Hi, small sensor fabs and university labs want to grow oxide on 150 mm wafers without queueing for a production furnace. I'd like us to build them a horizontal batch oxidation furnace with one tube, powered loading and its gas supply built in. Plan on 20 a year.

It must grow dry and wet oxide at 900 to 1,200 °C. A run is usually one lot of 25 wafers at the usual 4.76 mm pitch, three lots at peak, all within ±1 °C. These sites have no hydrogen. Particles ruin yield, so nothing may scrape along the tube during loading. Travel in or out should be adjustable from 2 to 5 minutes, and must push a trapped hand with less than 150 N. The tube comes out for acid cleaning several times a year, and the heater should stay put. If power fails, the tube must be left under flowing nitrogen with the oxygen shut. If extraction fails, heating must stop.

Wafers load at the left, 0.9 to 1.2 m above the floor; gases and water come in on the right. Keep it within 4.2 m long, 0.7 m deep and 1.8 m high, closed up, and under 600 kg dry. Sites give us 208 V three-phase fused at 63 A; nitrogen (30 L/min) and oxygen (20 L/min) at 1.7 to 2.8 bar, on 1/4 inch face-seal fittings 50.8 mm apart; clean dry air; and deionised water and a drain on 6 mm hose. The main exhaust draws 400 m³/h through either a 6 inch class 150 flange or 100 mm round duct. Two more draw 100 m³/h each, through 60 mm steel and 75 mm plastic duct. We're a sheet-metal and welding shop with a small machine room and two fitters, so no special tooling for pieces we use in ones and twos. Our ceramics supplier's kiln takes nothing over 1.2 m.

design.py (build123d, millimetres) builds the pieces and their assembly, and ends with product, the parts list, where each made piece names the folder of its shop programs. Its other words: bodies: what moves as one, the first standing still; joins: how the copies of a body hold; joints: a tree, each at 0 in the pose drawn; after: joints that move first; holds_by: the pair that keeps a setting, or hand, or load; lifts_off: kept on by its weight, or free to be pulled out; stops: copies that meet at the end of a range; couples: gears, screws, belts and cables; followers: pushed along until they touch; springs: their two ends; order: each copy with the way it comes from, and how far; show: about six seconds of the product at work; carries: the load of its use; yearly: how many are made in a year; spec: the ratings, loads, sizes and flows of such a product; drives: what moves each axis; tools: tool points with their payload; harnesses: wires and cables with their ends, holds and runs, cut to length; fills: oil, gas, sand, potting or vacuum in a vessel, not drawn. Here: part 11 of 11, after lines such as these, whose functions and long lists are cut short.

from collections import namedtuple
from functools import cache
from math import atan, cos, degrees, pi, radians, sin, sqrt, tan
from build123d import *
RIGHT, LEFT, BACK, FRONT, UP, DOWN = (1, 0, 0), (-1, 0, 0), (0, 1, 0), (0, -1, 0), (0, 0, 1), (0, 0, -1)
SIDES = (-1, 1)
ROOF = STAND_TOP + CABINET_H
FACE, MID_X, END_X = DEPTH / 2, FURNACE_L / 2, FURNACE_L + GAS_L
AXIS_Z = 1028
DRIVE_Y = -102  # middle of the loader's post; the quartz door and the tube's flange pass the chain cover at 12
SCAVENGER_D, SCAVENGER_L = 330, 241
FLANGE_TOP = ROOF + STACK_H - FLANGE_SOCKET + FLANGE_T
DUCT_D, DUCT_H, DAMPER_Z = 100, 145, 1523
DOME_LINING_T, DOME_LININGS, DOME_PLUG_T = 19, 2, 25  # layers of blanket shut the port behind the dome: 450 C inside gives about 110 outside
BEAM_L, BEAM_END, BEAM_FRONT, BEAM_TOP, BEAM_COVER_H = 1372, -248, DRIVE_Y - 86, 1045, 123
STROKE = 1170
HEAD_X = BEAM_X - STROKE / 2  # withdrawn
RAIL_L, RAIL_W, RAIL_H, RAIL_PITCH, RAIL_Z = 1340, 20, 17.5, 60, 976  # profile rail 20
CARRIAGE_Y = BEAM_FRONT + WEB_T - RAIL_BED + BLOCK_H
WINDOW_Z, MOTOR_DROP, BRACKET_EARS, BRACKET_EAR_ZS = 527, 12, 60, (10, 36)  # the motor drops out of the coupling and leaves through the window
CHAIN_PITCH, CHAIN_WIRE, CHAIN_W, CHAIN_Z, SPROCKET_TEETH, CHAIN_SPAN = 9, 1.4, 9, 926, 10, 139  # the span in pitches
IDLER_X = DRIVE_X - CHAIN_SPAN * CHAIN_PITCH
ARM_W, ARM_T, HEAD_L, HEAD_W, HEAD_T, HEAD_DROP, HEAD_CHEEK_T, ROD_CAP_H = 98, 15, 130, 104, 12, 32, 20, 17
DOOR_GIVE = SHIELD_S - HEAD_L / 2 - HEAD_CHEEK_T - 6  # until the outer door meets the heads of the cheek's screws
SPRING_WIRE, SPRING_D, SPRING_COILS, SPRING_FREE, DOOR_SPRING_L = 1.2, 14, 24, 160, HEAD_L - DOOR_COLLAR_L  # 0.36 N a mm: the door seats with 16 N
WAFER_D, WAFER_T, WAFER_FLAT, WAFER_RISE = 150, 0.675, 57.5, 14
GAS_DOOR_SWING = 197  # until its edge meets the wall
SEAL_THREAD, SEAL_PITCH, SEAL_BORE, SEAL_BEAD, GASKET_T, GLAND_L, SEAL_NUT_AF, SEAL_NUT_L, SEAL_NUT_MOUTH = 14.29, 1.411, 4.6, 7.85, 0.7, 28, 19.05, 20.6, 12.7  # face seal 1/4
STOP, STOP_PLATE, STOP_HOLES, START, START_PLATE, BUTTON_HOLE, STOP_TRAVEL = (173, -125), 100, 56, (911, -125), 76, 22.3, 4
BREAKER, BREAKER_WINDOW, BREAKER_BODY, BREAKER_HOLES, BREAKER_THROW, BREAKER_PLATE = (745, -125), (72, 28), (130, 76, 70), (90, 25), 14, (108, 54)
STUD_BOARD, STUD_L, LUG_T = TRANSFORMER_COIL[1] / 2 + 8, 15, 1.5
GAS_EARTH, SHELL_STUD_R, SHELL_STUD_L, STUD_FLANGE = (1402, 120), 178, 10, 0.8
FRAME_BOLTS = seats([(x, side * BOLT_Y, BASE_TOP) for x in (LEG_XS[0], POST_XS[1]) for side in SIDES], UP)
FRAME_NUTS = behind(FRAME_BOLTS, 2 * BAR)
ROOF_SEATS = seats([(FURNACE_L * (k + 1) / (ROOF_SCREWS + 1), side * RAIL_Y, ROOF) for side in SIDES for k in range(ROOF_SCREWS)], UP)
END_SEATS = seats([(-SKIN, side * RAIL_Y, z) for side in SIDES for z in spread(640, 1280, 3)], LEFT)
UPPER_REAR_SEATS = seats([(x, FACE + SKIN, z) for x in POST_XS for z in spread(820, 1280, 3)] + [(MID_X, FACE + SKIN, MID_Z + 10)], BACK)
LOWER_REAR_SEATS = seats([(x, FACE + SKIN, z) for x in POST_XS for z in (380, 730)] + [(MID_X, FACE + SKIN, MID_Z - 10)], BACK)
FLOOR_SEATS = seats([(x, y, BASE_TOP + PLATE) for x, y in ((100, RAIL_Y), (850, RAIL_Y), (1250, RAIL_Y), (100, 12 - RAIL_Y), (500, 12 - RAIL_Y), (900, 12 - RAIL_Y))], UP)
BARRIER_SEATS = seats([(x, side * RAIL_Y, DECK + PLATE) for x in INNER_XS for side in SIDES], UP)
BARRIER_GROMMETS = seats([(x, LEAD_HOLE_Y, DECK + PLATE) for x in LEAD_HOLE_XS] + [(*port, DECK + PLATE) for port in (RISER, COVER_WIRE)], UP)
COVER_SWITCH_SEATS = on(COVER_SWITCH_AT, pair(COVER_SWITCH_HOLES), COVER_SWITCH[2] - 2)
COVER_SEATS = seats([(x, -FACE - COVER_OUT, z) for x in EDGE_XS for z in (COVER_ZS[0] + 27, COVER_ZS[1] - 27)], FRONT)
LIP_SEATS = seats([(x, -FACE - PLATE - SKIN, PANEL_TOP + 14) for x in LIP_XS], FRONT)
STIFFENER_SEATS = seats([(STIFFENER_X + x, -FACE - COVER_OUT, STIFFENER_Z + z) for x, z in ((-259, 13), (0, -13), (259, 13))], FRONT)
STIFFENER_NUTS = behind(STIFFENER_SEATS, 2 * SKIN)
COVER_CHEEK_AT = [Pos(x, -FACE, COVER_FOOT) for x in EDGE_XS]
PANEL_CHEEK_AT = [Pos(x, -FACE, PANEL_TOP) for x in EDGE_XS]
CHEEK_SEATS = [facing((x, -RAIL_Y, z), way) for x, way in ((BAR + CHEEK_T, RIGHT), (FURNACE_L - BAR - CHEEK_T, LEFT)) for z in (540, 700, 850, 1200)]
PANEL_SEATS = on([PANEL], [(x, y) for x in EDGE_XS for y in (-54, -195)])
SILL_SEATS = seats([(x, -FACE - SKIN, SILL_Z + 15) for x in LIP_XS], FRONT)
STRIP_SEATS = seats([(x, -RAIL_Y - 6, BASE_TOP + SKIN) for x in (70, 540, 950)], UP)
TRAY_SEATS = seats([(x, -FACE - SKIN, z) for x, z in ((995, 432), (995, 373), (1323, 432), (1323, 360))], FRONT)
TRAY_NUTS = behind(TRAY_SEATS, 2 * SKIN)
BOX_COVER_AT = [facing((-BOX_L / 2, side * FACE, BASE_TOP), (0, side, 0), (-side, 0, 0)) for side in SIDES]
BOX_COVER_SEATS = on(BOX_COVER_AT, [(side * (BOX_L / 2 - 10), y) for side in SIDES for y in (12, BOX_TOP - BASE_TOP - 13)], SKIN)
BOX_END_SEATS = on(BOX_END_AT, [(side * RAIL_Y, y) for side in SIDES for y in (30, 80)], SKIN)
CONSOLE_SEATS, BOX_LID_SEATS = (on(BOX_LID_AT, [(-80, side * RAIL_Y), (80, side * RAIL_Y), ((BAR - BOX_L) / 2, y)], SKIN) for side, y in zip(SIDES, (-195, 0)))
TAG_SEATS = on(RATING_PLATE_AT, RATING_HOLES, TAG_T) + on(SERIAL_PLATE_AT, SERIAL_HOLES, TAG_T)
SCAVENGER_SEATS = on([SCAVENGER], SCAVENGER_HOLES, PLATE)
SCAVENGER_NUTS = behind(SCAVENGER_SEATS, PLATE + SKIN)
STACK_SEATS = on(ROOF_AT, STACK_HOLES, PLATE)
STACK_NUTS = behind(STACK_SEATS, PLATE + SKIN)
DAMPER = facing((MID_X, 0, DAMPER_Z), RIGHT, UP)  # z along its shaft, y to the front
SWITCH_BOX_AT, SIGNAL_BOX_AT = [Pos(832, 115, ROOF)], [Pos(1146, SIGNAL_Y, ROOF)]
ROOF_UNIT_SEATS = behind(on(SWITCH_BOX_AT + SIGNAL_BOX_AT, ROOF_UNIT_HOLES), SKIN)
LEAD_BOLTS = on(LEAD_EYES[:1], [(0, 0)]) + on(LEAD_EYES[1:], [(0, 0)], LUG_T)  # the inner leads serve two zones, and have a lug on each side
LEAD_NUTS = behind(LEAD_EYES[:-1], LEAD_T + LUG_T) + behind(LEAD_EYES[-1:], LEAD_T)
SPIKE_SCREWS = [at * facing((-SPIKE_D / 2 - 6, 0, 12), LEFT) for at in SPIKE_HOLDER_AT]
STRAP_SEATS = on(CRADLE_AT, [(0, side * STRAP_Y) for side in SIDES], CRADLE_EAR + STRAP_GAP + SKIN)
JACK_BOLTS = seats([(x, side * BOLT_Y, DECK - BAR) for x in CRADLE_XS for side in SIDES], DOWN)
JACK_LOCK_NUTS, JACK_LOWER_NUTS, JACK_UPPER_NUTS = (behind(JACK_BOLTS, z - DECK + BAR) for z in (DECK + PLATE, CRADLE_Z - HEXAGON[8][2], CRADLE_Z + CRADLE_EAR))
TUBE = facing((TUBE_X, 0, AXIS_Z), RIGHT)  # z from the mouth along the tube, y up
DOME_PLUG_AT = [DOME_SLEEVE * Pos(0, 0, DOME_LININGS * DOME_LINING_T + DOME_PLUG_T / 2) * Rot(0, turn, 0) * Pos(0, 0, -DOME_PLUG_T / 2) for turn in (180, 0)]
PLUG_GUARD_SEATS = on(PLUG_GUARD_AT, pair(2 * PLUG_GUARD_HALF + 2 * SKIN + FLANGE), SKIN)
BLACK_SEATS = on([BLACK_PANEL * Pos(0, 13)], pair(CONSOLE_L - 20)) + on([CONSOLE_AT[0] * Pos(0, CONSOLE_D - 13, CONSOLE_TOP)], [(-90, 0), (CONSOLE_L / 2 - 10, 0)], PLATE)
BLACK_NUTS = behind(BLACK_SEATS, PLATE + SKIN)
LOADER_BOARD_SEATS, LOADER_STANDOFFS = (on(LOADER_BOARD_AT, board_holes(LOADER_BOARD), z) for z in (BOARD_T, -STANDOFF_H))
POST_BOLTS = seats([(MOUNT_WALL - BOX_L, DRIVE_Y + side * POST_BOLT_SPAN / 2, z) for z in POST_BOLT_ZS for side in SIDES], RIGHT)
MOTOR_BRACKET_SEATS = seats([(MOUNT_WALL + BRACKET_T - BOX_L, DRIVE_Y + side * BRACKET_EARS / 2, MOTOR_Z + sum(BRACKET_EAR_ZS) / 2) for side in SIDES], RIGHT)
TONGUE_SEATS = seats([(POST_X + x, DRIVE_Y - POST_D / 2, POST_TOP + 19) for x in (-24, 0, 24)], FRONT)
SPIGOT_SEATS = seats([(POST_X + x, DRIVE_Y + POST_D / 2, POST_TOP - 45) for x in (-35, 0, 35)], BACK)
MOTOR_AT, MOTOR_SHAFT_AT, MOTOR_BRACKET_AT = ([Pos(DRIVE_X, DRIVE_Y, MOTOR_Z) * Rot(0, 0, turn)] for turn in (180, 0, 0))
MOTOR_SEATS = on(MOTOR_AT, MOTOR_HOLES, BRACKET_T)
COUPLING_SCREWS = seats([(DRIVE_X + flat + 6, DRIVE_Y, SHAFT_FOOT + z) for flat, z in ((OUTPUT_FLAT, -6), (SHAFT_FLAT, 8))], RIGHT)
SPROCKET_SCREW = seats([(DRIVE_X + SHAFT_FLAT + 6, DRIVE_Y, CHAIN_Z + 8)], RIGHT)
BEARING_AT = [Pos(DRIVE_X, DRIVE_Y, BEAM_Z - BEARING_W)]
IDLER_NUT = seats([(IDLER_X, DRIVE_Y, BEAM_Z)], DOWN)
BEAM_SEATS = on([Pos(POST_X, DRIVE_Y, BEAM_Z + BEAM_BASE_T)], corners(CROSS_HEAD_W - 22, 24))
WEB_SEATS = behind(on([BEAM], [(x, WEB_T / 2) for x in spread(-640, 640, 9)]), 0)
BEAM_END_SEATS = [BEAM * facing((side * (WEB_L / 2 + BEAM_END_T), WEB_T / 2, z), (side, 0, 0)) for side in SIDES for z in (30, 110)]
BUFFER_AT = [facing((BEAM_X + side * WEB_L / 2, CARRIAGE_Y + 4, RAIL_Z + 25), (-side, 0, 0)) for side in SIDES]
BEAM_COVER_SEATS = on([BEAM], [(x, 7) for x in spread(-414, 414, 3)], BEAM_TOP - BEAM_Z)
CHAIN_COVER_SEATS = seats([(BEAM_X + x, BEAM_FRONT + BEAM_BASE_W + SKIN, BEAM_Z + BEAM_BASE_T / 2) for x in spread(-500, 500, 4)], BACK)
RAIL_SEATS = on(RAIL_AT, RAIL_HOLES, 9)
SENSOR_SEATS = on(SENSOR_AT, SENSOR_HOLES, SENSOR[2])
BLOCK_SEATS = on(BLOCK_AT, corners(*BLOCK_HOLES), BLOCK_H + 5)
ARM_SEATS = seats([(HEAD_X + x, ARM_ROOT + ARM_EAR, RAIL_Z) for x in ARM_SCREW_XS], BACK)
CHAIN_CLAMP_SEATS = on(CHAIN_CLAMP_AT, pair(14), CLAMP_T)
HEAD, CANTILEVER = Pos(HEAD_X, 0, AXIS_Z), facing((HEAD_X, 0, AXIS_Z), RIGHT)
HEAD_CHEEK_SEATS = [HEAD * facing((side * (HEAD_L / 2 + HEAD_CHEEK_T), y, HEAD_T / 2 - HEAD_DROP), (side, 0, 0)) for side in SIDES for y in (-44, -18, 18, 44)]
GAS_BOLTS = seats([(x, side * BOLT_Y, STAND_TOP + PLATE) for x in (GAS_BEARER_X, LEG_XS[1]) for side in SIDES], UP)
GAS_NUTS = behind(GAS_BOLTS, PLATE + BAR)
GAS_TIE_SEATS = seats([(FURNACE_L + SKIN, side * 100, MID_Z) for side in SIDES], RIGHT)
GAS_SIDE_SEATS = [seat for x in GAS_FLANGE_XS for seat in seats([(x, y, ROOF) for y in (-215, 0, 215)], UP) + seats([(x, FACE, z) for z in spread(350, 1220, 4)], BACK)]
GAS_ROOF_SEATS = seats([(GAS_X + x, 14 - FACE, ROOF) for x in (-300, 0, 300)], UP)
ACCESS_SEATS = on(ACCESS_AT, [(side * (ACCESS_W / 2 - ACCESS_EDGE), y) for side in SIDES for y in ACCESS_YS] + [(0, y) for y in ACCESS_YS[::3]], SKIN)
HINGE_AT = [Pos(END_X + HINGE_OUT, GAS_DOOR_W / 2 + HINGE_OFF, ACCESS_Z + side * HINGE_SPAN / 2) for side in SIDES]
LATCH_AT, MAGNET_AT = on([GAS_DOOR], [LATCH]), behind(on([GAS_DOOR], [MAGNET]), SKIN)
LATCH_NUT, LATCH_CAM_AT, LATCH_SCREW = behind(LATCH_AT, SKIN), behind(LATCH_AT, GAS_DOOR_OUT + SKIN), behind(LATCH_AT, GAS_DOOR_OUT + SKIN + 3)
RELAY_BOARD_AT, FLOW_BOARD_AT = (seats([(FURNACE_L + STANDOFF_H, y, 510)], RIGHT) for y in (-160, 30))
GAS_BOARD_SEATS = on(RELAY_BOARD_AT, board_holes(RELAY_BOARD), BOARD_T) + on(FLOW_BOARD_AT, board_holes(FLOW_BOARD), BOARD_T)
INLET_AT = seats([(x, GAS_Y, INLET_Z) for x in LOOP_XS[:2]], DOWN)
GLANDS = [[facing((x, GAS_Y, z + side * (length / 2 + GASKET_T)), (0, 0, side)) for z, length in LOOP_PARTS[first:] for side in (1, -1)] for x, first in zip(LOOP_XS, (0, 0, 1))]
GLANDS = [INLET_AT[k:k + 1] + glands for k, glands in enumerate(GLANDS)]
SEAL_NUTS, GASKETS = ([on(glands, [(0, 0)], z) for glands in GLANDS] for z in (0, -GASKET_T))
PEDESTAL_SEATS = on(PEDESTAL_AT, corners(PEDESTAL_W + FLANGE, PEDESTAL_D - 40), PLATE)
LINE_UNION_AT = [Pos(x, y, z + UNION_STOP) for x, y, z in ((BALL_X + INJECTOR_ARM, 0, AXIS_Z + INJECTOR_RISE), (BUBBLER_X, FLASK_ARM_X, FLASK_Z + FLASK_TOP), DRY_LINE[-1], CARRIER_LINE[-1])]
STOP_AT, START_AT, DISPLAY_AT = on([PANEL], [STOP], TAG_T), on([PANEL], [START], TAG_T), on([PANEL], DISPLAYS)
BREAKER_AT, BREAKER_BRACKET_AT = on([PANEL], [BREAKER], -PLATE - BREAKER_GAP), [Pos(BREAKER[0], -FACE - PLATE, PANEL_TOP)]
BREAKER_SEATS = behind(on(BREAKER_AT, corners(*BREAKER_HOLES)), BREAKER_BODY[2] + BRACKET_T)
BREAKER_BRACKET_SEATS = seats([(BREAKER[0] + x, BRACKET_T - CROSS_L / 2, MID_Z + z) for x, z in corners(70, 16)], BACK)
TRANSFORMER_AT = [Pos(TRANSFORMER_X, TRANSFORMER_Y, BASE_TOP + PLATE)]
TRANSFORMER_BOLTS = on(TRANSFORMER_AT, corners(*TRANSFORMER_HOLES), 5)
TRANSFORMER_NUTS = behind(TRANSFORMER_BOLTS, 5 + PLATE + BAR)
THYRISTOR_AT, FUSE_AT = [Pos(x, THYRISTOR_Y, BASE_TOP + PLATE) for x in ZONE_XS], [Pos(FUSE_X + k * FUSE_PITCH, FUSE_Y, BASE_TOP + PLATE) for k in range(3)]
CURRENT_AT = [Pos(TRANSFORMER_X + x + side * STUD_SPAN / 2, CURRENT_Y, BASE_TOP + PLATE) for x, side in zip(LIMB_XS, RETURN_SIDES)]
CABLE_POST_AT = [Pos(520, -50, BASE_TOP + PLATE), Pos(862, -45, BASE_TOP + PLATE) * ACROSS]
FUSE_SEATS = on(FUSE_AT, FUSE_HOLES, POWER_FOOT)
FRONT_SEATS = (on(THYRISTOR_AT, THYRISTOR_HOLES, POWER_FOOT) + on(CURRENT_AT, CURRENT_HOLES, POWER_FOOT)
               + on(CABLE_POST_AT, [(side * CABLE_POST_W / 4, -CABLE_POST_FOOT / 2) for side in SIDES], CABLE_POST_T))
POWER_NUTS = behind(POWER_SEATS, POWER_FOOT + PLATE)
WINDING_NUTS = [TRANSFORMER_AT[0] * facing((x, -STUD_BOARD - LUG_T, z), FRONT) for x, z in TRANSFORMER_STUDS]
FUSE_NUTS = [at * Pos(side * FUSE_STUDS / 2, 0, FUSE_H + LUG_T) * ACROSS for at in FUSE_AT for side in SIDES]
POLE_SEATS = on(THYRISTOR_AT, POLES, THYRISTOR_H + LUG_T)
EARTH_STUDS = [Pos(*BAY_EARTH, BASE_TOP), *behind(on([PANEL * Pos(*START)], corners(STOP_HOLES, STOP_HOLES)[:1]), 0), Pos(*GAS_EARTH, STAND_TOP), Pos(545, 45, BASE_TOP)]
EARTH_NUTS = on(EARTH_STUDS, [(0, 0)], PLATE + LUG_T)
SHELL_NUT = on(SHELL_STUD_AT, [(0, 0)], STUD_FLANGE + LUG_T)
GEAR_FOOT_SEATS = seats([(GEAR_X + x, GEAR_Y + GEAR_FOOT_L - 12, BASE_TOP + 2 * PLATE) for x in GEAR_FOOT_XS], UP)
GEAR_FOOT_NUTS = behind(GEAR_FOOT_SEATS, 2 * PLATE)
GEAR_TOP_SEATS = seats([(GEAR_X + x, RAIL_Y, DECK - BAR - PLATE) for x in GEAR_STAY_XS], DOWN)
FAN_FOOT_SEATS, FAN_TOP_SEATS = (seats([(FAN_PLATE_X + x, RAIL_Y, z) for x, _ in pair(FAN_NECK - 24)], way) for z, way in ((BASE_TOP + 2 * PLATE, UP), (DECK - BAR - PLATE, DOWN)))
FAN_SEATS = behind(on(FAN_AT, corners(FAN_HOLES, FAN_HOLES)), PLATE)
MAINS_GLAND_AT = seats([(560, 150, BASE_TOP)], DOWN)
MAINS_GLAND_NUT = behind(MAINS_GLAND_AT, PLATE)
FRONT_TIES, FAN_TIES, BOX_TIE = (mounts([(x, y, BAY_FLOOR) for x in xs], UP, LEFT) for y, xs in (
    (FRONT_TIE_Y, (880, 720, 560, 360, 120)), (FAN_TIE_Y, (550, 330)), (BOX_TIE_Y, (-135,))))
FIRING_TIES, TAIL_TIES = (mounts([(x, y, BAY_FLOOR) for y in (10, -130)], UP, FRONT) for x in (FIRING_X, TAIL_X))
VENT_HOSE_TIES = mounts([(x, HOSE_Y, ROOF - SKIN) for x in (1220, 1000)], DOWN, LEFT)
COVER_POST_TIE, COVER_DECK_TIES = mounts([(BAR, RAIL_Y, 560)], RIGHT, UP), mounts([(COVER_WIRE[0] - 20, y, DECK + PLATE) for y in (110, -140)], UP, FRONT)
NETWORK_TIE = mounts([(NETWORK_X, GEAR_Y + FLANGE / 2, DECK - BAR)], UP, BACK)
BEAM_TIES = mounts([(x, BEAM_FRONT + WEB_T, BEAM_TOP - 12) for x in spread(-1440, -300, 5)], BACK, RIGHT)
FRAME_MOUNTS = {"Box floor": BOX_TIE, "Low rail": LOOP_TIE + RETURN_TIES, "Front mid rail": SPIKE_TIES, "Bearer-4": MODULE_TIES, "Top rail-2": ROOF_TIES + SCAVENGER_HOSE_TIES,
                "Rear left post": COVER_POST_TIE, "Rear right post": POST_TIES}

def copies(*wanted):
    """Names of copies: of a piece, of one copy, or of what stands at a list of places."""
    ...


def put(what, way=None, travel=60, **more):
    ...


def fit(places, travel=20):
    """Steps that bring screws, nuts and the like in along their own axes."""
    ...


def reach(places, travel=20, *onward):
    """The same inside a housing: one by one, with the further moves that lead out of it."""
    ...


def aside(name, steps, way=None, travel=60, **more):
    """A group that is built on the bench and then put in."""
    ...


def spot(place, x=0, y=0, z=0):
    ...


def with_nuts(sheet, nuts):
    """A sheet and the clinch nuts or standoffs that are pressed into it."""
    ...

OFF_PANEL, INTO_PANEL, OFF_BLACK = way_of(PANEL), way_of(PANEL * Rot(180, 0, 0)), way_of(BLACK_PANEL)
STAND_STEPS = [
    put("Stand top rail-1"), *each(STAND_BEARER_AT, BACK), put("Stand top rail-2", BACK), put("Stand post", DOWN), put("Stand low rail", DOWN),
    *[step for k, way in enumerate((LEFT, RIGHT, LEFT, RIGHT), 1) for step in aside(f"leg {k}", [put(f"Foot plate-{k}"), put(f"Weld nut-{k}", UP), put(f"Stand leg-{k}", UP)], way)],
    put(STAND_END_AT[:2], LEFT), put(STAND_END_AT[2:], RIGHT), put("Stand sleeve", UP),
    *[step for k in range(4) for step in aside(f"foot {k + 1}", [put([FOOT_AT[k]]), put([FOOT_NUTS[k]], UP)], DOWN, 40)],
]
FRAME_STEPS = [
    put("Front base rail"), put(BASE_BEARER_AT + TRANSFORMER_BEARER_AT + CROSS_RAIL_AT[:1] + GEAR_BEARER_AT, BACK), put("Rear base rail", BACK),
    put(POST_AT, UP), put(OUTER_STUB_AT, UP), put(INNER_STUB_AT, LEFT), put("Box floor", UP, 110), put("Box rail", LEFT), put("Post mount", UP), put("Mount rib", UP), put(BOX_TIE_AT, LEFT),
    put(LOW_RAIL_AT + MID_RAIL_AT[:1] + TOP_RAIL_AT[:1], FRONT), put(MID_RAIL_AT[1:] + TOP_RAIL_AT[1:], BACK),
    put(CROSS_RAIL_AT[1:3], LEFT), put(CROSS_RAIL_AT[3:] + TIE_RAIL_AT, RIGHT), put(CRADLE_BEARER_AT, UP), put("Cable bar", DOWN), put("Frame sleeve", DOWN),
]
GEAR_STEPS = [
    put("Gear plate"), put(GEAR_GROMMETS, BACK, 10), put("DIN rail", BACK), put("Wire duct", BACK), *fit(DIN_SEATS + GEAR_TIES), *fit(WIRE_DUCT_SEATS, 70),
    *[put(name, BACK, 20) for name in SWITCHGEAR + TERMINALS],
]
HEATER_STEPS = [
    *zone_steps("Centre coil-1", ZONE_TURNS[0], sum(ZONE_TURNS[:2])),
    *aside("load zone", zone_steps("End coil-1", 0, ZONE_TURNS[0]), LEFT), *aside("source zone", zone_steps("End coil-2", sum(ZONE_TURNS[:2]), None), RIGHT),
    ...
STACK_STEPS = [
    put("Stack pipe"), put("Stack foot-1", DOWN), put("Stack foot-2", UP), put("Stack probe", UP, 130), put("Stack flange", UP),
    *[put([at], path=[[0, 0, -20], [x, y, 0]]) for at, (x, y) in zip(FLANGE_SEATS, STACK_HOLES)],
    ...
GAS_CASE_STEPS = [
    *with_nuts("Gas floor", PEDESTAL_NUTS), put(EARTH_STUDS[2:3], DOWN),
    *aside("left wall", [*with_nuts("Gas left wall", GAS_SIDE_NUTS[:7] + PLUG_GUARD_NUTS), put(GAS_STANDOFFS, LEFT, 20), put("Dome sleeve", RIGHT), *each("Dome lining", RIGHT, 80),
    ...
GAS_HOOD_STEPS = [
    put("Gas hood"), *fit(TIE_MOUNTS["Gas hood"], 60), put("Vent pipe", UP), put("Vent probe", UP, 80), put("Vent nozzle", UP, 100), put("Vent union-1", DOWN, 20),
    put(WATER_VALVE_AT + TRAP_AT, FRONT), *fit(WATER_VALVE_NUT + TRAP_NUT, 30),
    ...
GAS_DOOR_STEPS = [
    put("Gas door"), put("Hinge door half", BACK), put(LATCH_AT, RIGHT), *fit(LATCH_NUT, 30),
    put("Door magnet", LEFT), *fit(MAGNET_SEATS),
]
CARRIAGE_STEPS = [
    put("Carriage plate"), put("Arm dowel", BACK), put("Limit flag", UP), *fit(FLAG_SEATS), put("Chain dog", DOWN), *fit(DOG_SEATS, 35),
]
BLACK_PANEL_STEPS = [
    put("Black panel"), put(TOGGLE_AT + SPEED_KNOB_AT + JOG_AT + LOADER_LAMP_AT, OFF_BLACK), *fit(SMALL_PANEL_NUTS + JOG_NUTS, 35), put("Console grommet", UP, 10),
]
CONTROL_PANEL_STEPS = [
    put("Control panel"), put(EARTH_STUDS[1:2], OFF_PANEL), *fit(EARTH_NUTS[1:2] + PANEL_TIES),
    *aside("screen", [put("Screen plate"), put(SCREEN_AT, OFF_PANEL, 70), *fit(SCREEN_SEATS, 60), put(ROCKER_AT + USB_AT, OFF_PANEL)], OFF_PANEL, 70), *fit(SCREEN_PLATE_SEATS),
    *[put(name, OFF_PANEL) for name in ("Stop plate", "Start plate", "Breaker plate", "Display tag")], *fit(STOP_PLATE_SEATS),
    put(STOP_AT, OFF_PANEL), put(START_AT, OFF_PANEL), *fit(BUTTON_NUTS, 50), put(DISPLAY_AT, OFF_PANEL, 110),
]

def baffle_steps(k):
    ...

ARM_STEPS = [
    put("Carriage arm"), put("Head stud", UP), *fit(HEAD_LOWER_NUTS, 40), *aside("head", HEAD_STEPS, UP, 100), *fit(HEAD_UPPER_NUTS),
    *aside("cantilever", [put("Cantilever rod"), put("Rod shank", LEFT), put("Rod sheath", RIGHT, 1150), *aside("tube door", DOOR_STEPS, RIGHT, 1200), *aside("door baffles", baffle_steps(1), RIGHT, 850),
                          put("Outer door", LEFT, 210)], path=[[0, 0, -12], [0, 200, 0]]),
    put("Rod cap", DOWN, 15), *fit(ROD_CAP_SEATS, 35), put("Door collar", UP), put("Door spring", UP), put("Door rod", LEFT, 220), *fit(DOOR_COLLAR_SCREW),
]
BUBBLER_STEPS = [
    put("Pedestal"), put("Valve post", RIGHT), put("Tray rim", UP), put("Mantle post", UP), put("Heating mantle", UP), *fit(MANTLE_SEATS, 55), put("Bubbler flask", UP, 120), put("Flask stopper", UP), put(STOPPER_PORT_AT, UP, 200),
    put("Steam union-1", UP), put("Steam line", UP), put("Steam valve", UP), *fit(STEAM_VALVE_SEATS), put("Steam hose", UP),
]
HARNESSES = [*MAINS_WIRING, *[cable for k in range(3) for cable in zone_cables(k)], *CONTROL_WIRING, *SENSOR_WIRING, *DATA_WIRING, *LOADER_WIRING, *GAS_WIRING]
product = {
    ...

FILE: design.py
    "joints": [
        {"name": "loader", "type": "slide", "on": "frame", "moves": "carriage", "at": [HEAD_X, CARRIAGE_Y, RAIL_Z], "axis": RIGHT, "range": [0, STROKE]},
        {"name": "door seat", "type": "slide", "on": "carriage", "moves": "tube door", "at": spot(HEAD), "axis": RIGHT, "range": [-DOOR_GIVE, 0]},
        {"name": "drive sprocket", "type": "hinge", "on": "frame", "moves": "drive shaft", "at": spot(BEARING_AT[0]), "axis": UP},
        {"name": "idler sprocket", "type": "hinge", "on": "frame", "moves": "idler", "at": [IDLER_X, DRIVE_Y, CHAIN_Z], "axis": UP},
        {"name": "gas door", "type": "hinge", "on": "frame", "moves": "gas door", "at": spot(HINGE_AT[0]), "axis": UP, "range": [0, GAS_DOOR_SWING], "after": {"latch": 90}, "lifts_off": True, "holds_by": "hand"},
        {"name": "latch", "type": "hinge", "on": "gas door", "moves": "latch", "at": spot(LATCH_AT[0]), "axis": RIGHT, "range": [0, 90], "holds_by": ["Latch housing-1", "Latch wing-1"]},
        {"name": "damper", "type": "hinge", "on": "frame", "moves": "damper", "at": spot(DAMPER), "axis": RIGHT, "holds_by": ["Wave washer-1", "Knob shim-1"]},
        {"name": "emergency stop", "type": "slide", "on": "frame", "moves": "stop button", "at": spot(STOP_AT[0]), "axis": INTO_PANEL, "range": [0, STOP_TRAVEL], "holds_by": ["Stop body-1", "Stop head-1"]},
        {"name": "main breaker", "type": "slide", "on": "frame", "moves": "breaker handle", "at": spot(BREAKER_AT[0]), "axis": RIGHT, "range": [0, BREAKER_THROW], "holds_by": ["Main breaker-1", "Breaker handle-1"]},
    ],
    "stops": [
        {"joint": "loader", "at": 0, "between": ["Carriage plate-1", "Rubber buffer-1"]},
        {"joint": "loader", "at": STROKE, "between": ["Carriage plate-1", "Rubber buffer-2"]},
        {"joint": "door seat", "at": 0, "between": ["Door collar-1", "Head cheek-2"]},
        {"joint": "door seat", "at": -DOOR_GIVE, "between": copies("Outer door", HEAD_CHEEK_SEATS[-1:])},
    ],
    "couples": [
        {"follows": "drive sprocket", "drive": "loader", "ratio": 360 / (SPROCKET_TEETH * CHAIN_PITCH), "between": ["Drive sprocket-1", "Chain dog-1"], "belt": "Ladder chain-1"},
        {"follows": "idler sprocket", "drive": "drive sprocket", "ratio": 1, "between": ["Idler sprocket-1", "Drive sprocket-1"], "belt": "Ladder chain-1"},
    ],
    "followers": [{"joint": "door seat", "between": ["Quartz door-1", "Process tube-1"], "toward": 1}],
    "springs": [{"copy": "Door spring-1", "from": ["carriage", spot(HEAD, -HEAD_L / 2)], "to": ["tube door", spot(HEAD, DOOR_SPRING_L - HEAD_L / 2)]}],
    # 10 rpm on a sprocket of 14.6 pitch radius. The loader board limits the motor to 0.36 A, or 1.75 N m, which spares the chain and a hand; rail and door ask 35 N.
    # The brake is the self-locking worm
    "drives": [{"joint": "loader", "by": ["Worm gearbox-1", "Gear motor shaft-1"], "rated": 110, "peak": 120, "speed": 15, "brake": True}],
    "tools": [{"on": "Rod sheath-1", "at": [MID_X - STROKE, 0, AXIS_Z], "payload_kg": 3}],
    "carries": [{"on": ["Boat end-1", "Boat end-2"], "newtons": 30}],
    "fills": [{"in": "Bubbler flask-1", "of": "water", "litres": 1.5}],
    # 208 V, three phases, up to 48 A, from the works' cable: main breaker, contactor and transformer (Supply, Mains, Switched mains, Primary).
    # 28, 68 and 28 V, 110 A each, from the transformer: the three zones, each through its fuse and thyristors (Zone feed, link, out, return).
    # 208 V, 1 A, from the control breaker ahead of the contactor (Control feed): the fans (Fans) and the 24 V supply (Gear plate).
    # 208 V, 2.2 A, from the residual current breaker behind the contactor (Mantle feed): the mantle through its relay, and the trace heater (Mantle).
    # 24 V, 5 A, from that supply: screen, displays, stop and start buttons (Panel tail, Panel); door switch, level probe and the three boards (Gas cabinet and loader);
    # the thyristors' fans (Firing and currents); Cover switches; Exhaust switch; Signal box.
    # The relay board drives the solenoids and the water valve (Pilot valves), the flow board the flow controllers (three ribbons), the loader board the motor (Loader motor, Loader limits, Black panel).
    # Earth, from the rail's earth terminals: frame, control panel, gas cabinet and heater shell each by a wire of its own; fans, mantle and supply with their leads; the secondaries from the frame.
    # The control panel carries only 24 V. It draws 200 forward on its service loops, where two plug pairs, the network plug and the earth lug free it, and the thyristors lie open.
    # Breakers, fuses and the terminals for the works' cable lie open behind the lower rear panel.
    "harnesses": HARNESSES,
    "order": [
        # Stand, frame and power bay
        *STAND_STEPS, *aside("frame", FRAME_STEPS, UP), *fit(FRAME_BOLTS, 92), *fit(FRAME_NUTS), *reach(sum(FRAME_MOUNTS.values(), [])),
        *aside("floor", [*with_nuts("Floor pan", POWER_NUTS + GEAR_FOOT_NUTS), put(THYRISTOR_AT + CURRENT_AT + CABLE_POST_AT, UP), *fit(FRONT_SEATS + FRONT_TIES + FAN_TIES + FIRING_TIES + TAIL_TIES), put(EARTH_STUDS[::3], DOWN)],
               path=[[0, 0, 10], [0, 520, 0]]), *reach(FLOOR_SEATS),
        *aside("strip", [*with_nuts("Cable tray", TRAY_NUTS), put("Bottom strip", FRONT), *fit(TRAY_SEATS)], FRONT), *fit(STRIP_SEATS),
        *aside("gear", GEAR_STEPS, BACK, 200), *fit(GEAR_FOOT_SEATS + GEAR_TOP_SEATS), *reach(NETWORK_TIE), put(FUSE_AT, BACK, 100), *fit(FUSE_SEATS),
        *aside("breaker", [put("Breaker bracket"), put(BREAKER_AT, OFF_PANEL), *fit(BREAKER_SEATS)], path=[[0, 0, -45], [0, -200, 0]]), *fit(BREAKER_BRACKET_SEATS), *fit(MAINS_GLAND_AT), *fit(MAINS_GLAND_NUT),
        put("Heat barrier", FRONT, 520), *fit(BARRIER_SEATS + COVER_DECK_TIES), put(BARRIER_GROMMETS, UP, 10), *reach(JACK_BOLTS, 110), *fit(JACK_LOCK_NUTS, 70),
        put(TRANSFORMER_AT, path=[[0, 0, 6], [0, 320, 0]]), *reach(TRANSFORMER_BOLTS[0::2], 62, (0, -60, 0), (0, 0, 150)), *reach(TRANSFORMER_BOLTS[1::2], 62), *fit(TRANSFORMER_NUTS),
        put("Cover switch", UP, 20), *fit(COVER_SWITCH_SEATS, 25),
        *aside("fans", [put("Fan plate"), put("Cabinet fan", FRONT), *fit(FAN_SEATS)], BACK),
        *[step for k, side in enumerate(SIDES) for step in reach([FAN_FOOT_SEATS[k], FAN_TOP_SEATS[k]], 20, (side * 30, 0, 0), (0, 60, 0))],
        # Heater on its cradles
        *fit(JACK_LOWER_NUTS, 60), put("Heater cradle", UP), *fit(JACK_UPPER_NUTS, 30),
        *aside("heater", HEATER_STEPS, path=[[0, 0, 65], [0, -520, 0]]), put("Heater strap", UP, 520), *fit(STRAP_SEATS),
        put("Spike thermocouple", FRONT, 100), *fit(SPIKE_SCREWS, 10),
        *aside("end panel", [*with_nuts("End panel", SCAVENGER_NUTS), put("Mouth collar", RIGHT)], LEFT, 30), *fit(END_SEATS),
        *aside("scavenger", [put("Scavenger barrel"), put("Scavenger stub", BACK), put("Scavenger probe", path=[[0, -80, 0], [SCAVENGER_L, 0, 0]]), put("Scavenger back", RIGHT), put("Scavenger front", LEFT)], LEFT),
        *[step for seat in SCAVENGER_SEATS for step in reach([seat], 20, (0, -seat.position.Y, AXIS_Z - seat.position.Z), (-SCAVENGER_L, 0, 0))],
        *aside("roof", [*with_nuts("Roof cap", STACK_NUTS), put(SWITCH_BOX_AT + SIGNAL_BOX_AT, UP), *fit(ROOF_UNIT_SEATS + VENT_HOSE_TIES), put("Roof grommet", UP, 10)], UP, 120), *fit(ROOF_SEATS),
        *aside("stack", STACK_STEPS, UP), *reach(STACK_SEATS),
        # Loader
        put("Box end", LEFT), *fit(BOX_END_SEATS), put("Box lid", BACK, 300), *fit(BOX_LID_SEATS),
        *aside("console", [*with_nuts("Console", BLACK_NUTS), put(LOADER_STANDOFFS, DOWN, 20), put("Left console side", LEFT), put("Right console side", RIGHT)], UP, 130),
        *reach(CONSOLE_SEATS, 20, (0, 25, 0), (0, 0, 120)),
        put("Loader post", LEFT), put("Nut plate-1", DOWN), *fit(POST_BOLTS[:2], 100),
        put("Nut plate-2", UP, 350), *reach(POST_BOLTS[2:], 65, (0, 0, 60)),
        put("Cross head", UP, 120), *fit(TONGUE_SEATS + SPIGOT_SEATS),
        *aside("drive shaft", [put("Drive shaft"), put(BEARING_AT, UP)], UP, 400), put("Shaft coupling", path=[[0, 0, -20], [100, 0, 0], [0, 0, 130]]),
        *aside("motor", [put(MOTOR_AT + MOTOR_SHAFT_AT), put("Motor bracket", UP), *fit(MOTOR_SEATS)], path=[[0, 0, -MOTOR_DROP], [105, 0, 0], [0, -10, 0], [0, 0, 140]]),
        *reach(MOTOR_BRACKET_SEATS, 50, (0, 0, 80)), *reach(COUPLING_SCREWS, 100, (0, 0, 80)),  # the set screws of the drive go in with thread locker
        *aside("beam", [put("Beam base"), put("Beam grommet", UP, 15), put("Chain liner", UP), put("Beam web", UP), *fit(WEB_SEATS, 30), put("Linear rail", BACK), *fit(RAIL_SEATS, 35), put("Limit switch", BACK), *fit(SENSOR_SEATS + BEAM_TIES),
                        put("Rail block-2", LEFT, 200), put("Rail block-1", LEFT, 120), put("Beam end-1", LEFT), put("Beam end-2", RIGHT), *fit(BEAM_END_SEATS, 30), *fit(BUFFER_AT, 12)], UP), *fit(BEAM_SEATS, 30),
        put("Drive sprocket", UP, 30), *fit(SPROCKET_SCREW, 10), put("Idler sprocket", UP), put("Idler pin", UP), *fit(IDLER_NUT),
        *aside("carriage", CARRIAGE_STEPS, BACK, 100), *fit(BLOCK_SEATS), put("Ladder chain", in_place="wound"), put("Chain clamp", UP, 20), *fit(CHAIN_CLAMP_SEATS),
        put("Chain cover", LEFT, BEAM_L + 20), *fit(CHAIN_COVER_SEATS), put("Beam cover", UP, 140), *fit(BEAM_COVER_SEATS),
        # Gas cabinet, tube and bubbler; the tube and the profile thermocouple go in the way they come out for service
        *aside("gas cabinet", GAS_CASE_STEPS, path=[[0, 0, 10], [100, 0, 0]]), *fit(GAS_BOLTS, 170), *fit(GAS_NUTS), *reach(GAS_TIE_SEATS, 50), put("Wall grommet", RIGHT, 10),
        put(RELAY_BOARD_AT + FLOW_BOARD_AT, RIGHT), *fit(GAS_BOARD_SEATS),
        put("Process tube", LEFT, 1800), *aside("source baffles", baffle_steps(0), path=[[0, 0, 4], [-1550, 0, 0]]),
        *[put([at], path=[[DOME_PLUG_T + 1, 0, 0], [0, side * 30, 0], [100, 0, 0]]) for at, side in zip(DOME_PLUG_AT, SIDES)],
        put("Plug guard", RIGHT, 150), *fit(PLUG_GUARD_SEATS),
        put("Well fitting", RIGHT, 30), put("Injector", RIGHT), put("Joint clamp", DOWN, 30), put("Steam union-2", RIGHT, 20),
        *aside("bubbler", BUBBLER_STEPS, path=[[20, 0, 0], [0, 420, 0]]), *fit(PEDESTAL_SEATS), put(LINE_UNION_AT[:2], UP, 20), put("Trace heater", in_place="wound"),
        *aside("gas hood", GAS_HOOD_STEPS, path=[[0, 0, 20], [0, 560, 0]]), *fit(GAS_SIDE_SEATS + GAS_ROOF_SEATS), put("Air line", UP, 200), put("Profile thermocouple", RIGHT, 1700),
        *aside("gas door", GAS_DOOR_STEPS, path=[[0, 0, 26], [60, 0, 0]]), *fit(LATCH_CAM_AT, 150), *fit(LATCH_SCREW, 150),
        # Cantilever
        *aside("arm", ARM_STEPS, BACK, 200), *fit(ARM_SEATS, 30),
        *aside("boat", [put("Boat end-1"), put("Boat rail", RIGHT), put("Boat end-2", RIGHT)], UP, 150), put("Wafer", UP, 150),
        # The bay is wired, and the lugs are tightened
        put("Loader board", UP, 130), *fit(LOADER_BOARD_SEATS, 130), *reach(LEAD_BOLTS + LEAD_NUTS, 25),
        *reach(WINDING_NUTS + EARTH_NUTS[::3], STUD_L), *reach(EARTH_NUTS[2:3], STUD_L, (88, 0, 0), (0, 0, 120), (0, -400, 0)), *reach(SHELL_NUT, SHELL_STUD_L, (0, 40, 0)),
        *reach(FUSE_NUTS, 25, (0, 100, 0)), *reach(POLE_SEATS, 60, (0, -220, 0)),
        put("Duct cover", path=[[0, 10, 0], [0, 0, 22], [0, 120, 0]]),
        *aside("black panel", BLACK_PANEL_STEPS, OFF_BLACK), *fit(BLACK_SEATS), *fit(BOX_COVER_AT), *fit(BOX_COVER_SEATS),
        # Covers
        put(COVER_CHEEK_AT + PANEL_CHEEK_AT, FRONT), *fit(CHEEK_SEATS), put("Panel sill", FRONT), *fit(SILL_SEATS, 12),
        *aside("control panel", CONTROL_PANEL_STEPS, path=[[25 * v for v in OFF_PANEL], [0, -140, 0]]), *fit(PANEL_SEATS),
        *aside("heater cover", [*with_nuts("Cover stiffener", STIFFENER_NUTS), put("Heater cover", FRONT, 80), *fit(STIFFENER_SEATS)], FRONT, 100), *fit(COVER_SEATS + LIP_SEATS),
        put("Access plate", FRONT), *fit(ACCESS_SEATS), put("Upper rear panel", BACK), *fit(UPPER_REAR_SEATS),

        put("Lower rear panel", BACK), *fit(LOWER_REAR_SEATS),
        *[put(name, FRONT) for name in ("Rating plate", "Serial plate", "Screen tag")], *fit(TAG_SEATS),
    ],
    "show": [
        {"move": {"main breaker": BREAKER_THROW}, "seconds": 0.3},
        {"move": {"loader": STROKE}, "seconds": 2},
        {"move": {"damper": 45}, "seconds": 0.6},
        {"move": {"loader": 0}, "seconds": 2},
        {"move": {"latch": 90}, "seconds": 0.3},
        {"move": {"gas door": 100}, "seconds": 1},
    ],
    "spec": {
        "grams": 450000,
        "size": [END_X - BEAM_END + BEAM_L, 610, None],
        "wafer": WAFER_D, "range_c": [400, 1200], "watts": 14000, "volts": 208, "bar": 2.8,
        "wetted": copies("Process tube", "Quartz door", "Rod sheath", "Injector", "Bubbler flask", "Steam line", "Steam hose", "Steam valve", "Dry line", "Carrier line"),
        "meets": ["O2", "N2", "steam"],
        "hot": {copy: celsius for name, celsius in (("End coil", 1250), ("Centre coil", 1250), ("Power lead", 180), ("Heating mantle", 110), ("Trace heater", 120)) for copy in copies(name)},  # the leads at their eyes
        "loads": [{"in": "Air line-1", "bar": 6.9}, {"in": "Dry line-1", "bar": 2.8}],
        "flows": [
            *[{"of": gas, "bar": 2, "in": spot(GLANDS[k][0], z=GLAND_L / 2), "out": spot(TUBE, z=20), "open": {}, "bore": 3} for k, gas in enumerate(("nitrogen", "oxygen", "oxygen"))],  # the third through the bubbler; the inlets' plugs are for transport
            {"of": "air", "bar": 0, "in": [MID_X, 0, ROOF + 10], "out": [MID_X, 0, FLANGE_TOP + DUCT_H - 5], "open": {"damper": 0}, "bore": 30},
        ],
        "mates": [[copies(SEAL_NUTS[k][:1])[0], "face seal 1/4 female", spot(INLET_AT[k]), UP] for k in range(2)]
        + [["Wafer-1", "wafer 150"], ["Oxygen controller-1", "MFC foot"], ["Boat rail-1", "wafer slots 150"]],  # a cassette's pitch and places, in a furnace boat's round rods
    },
}
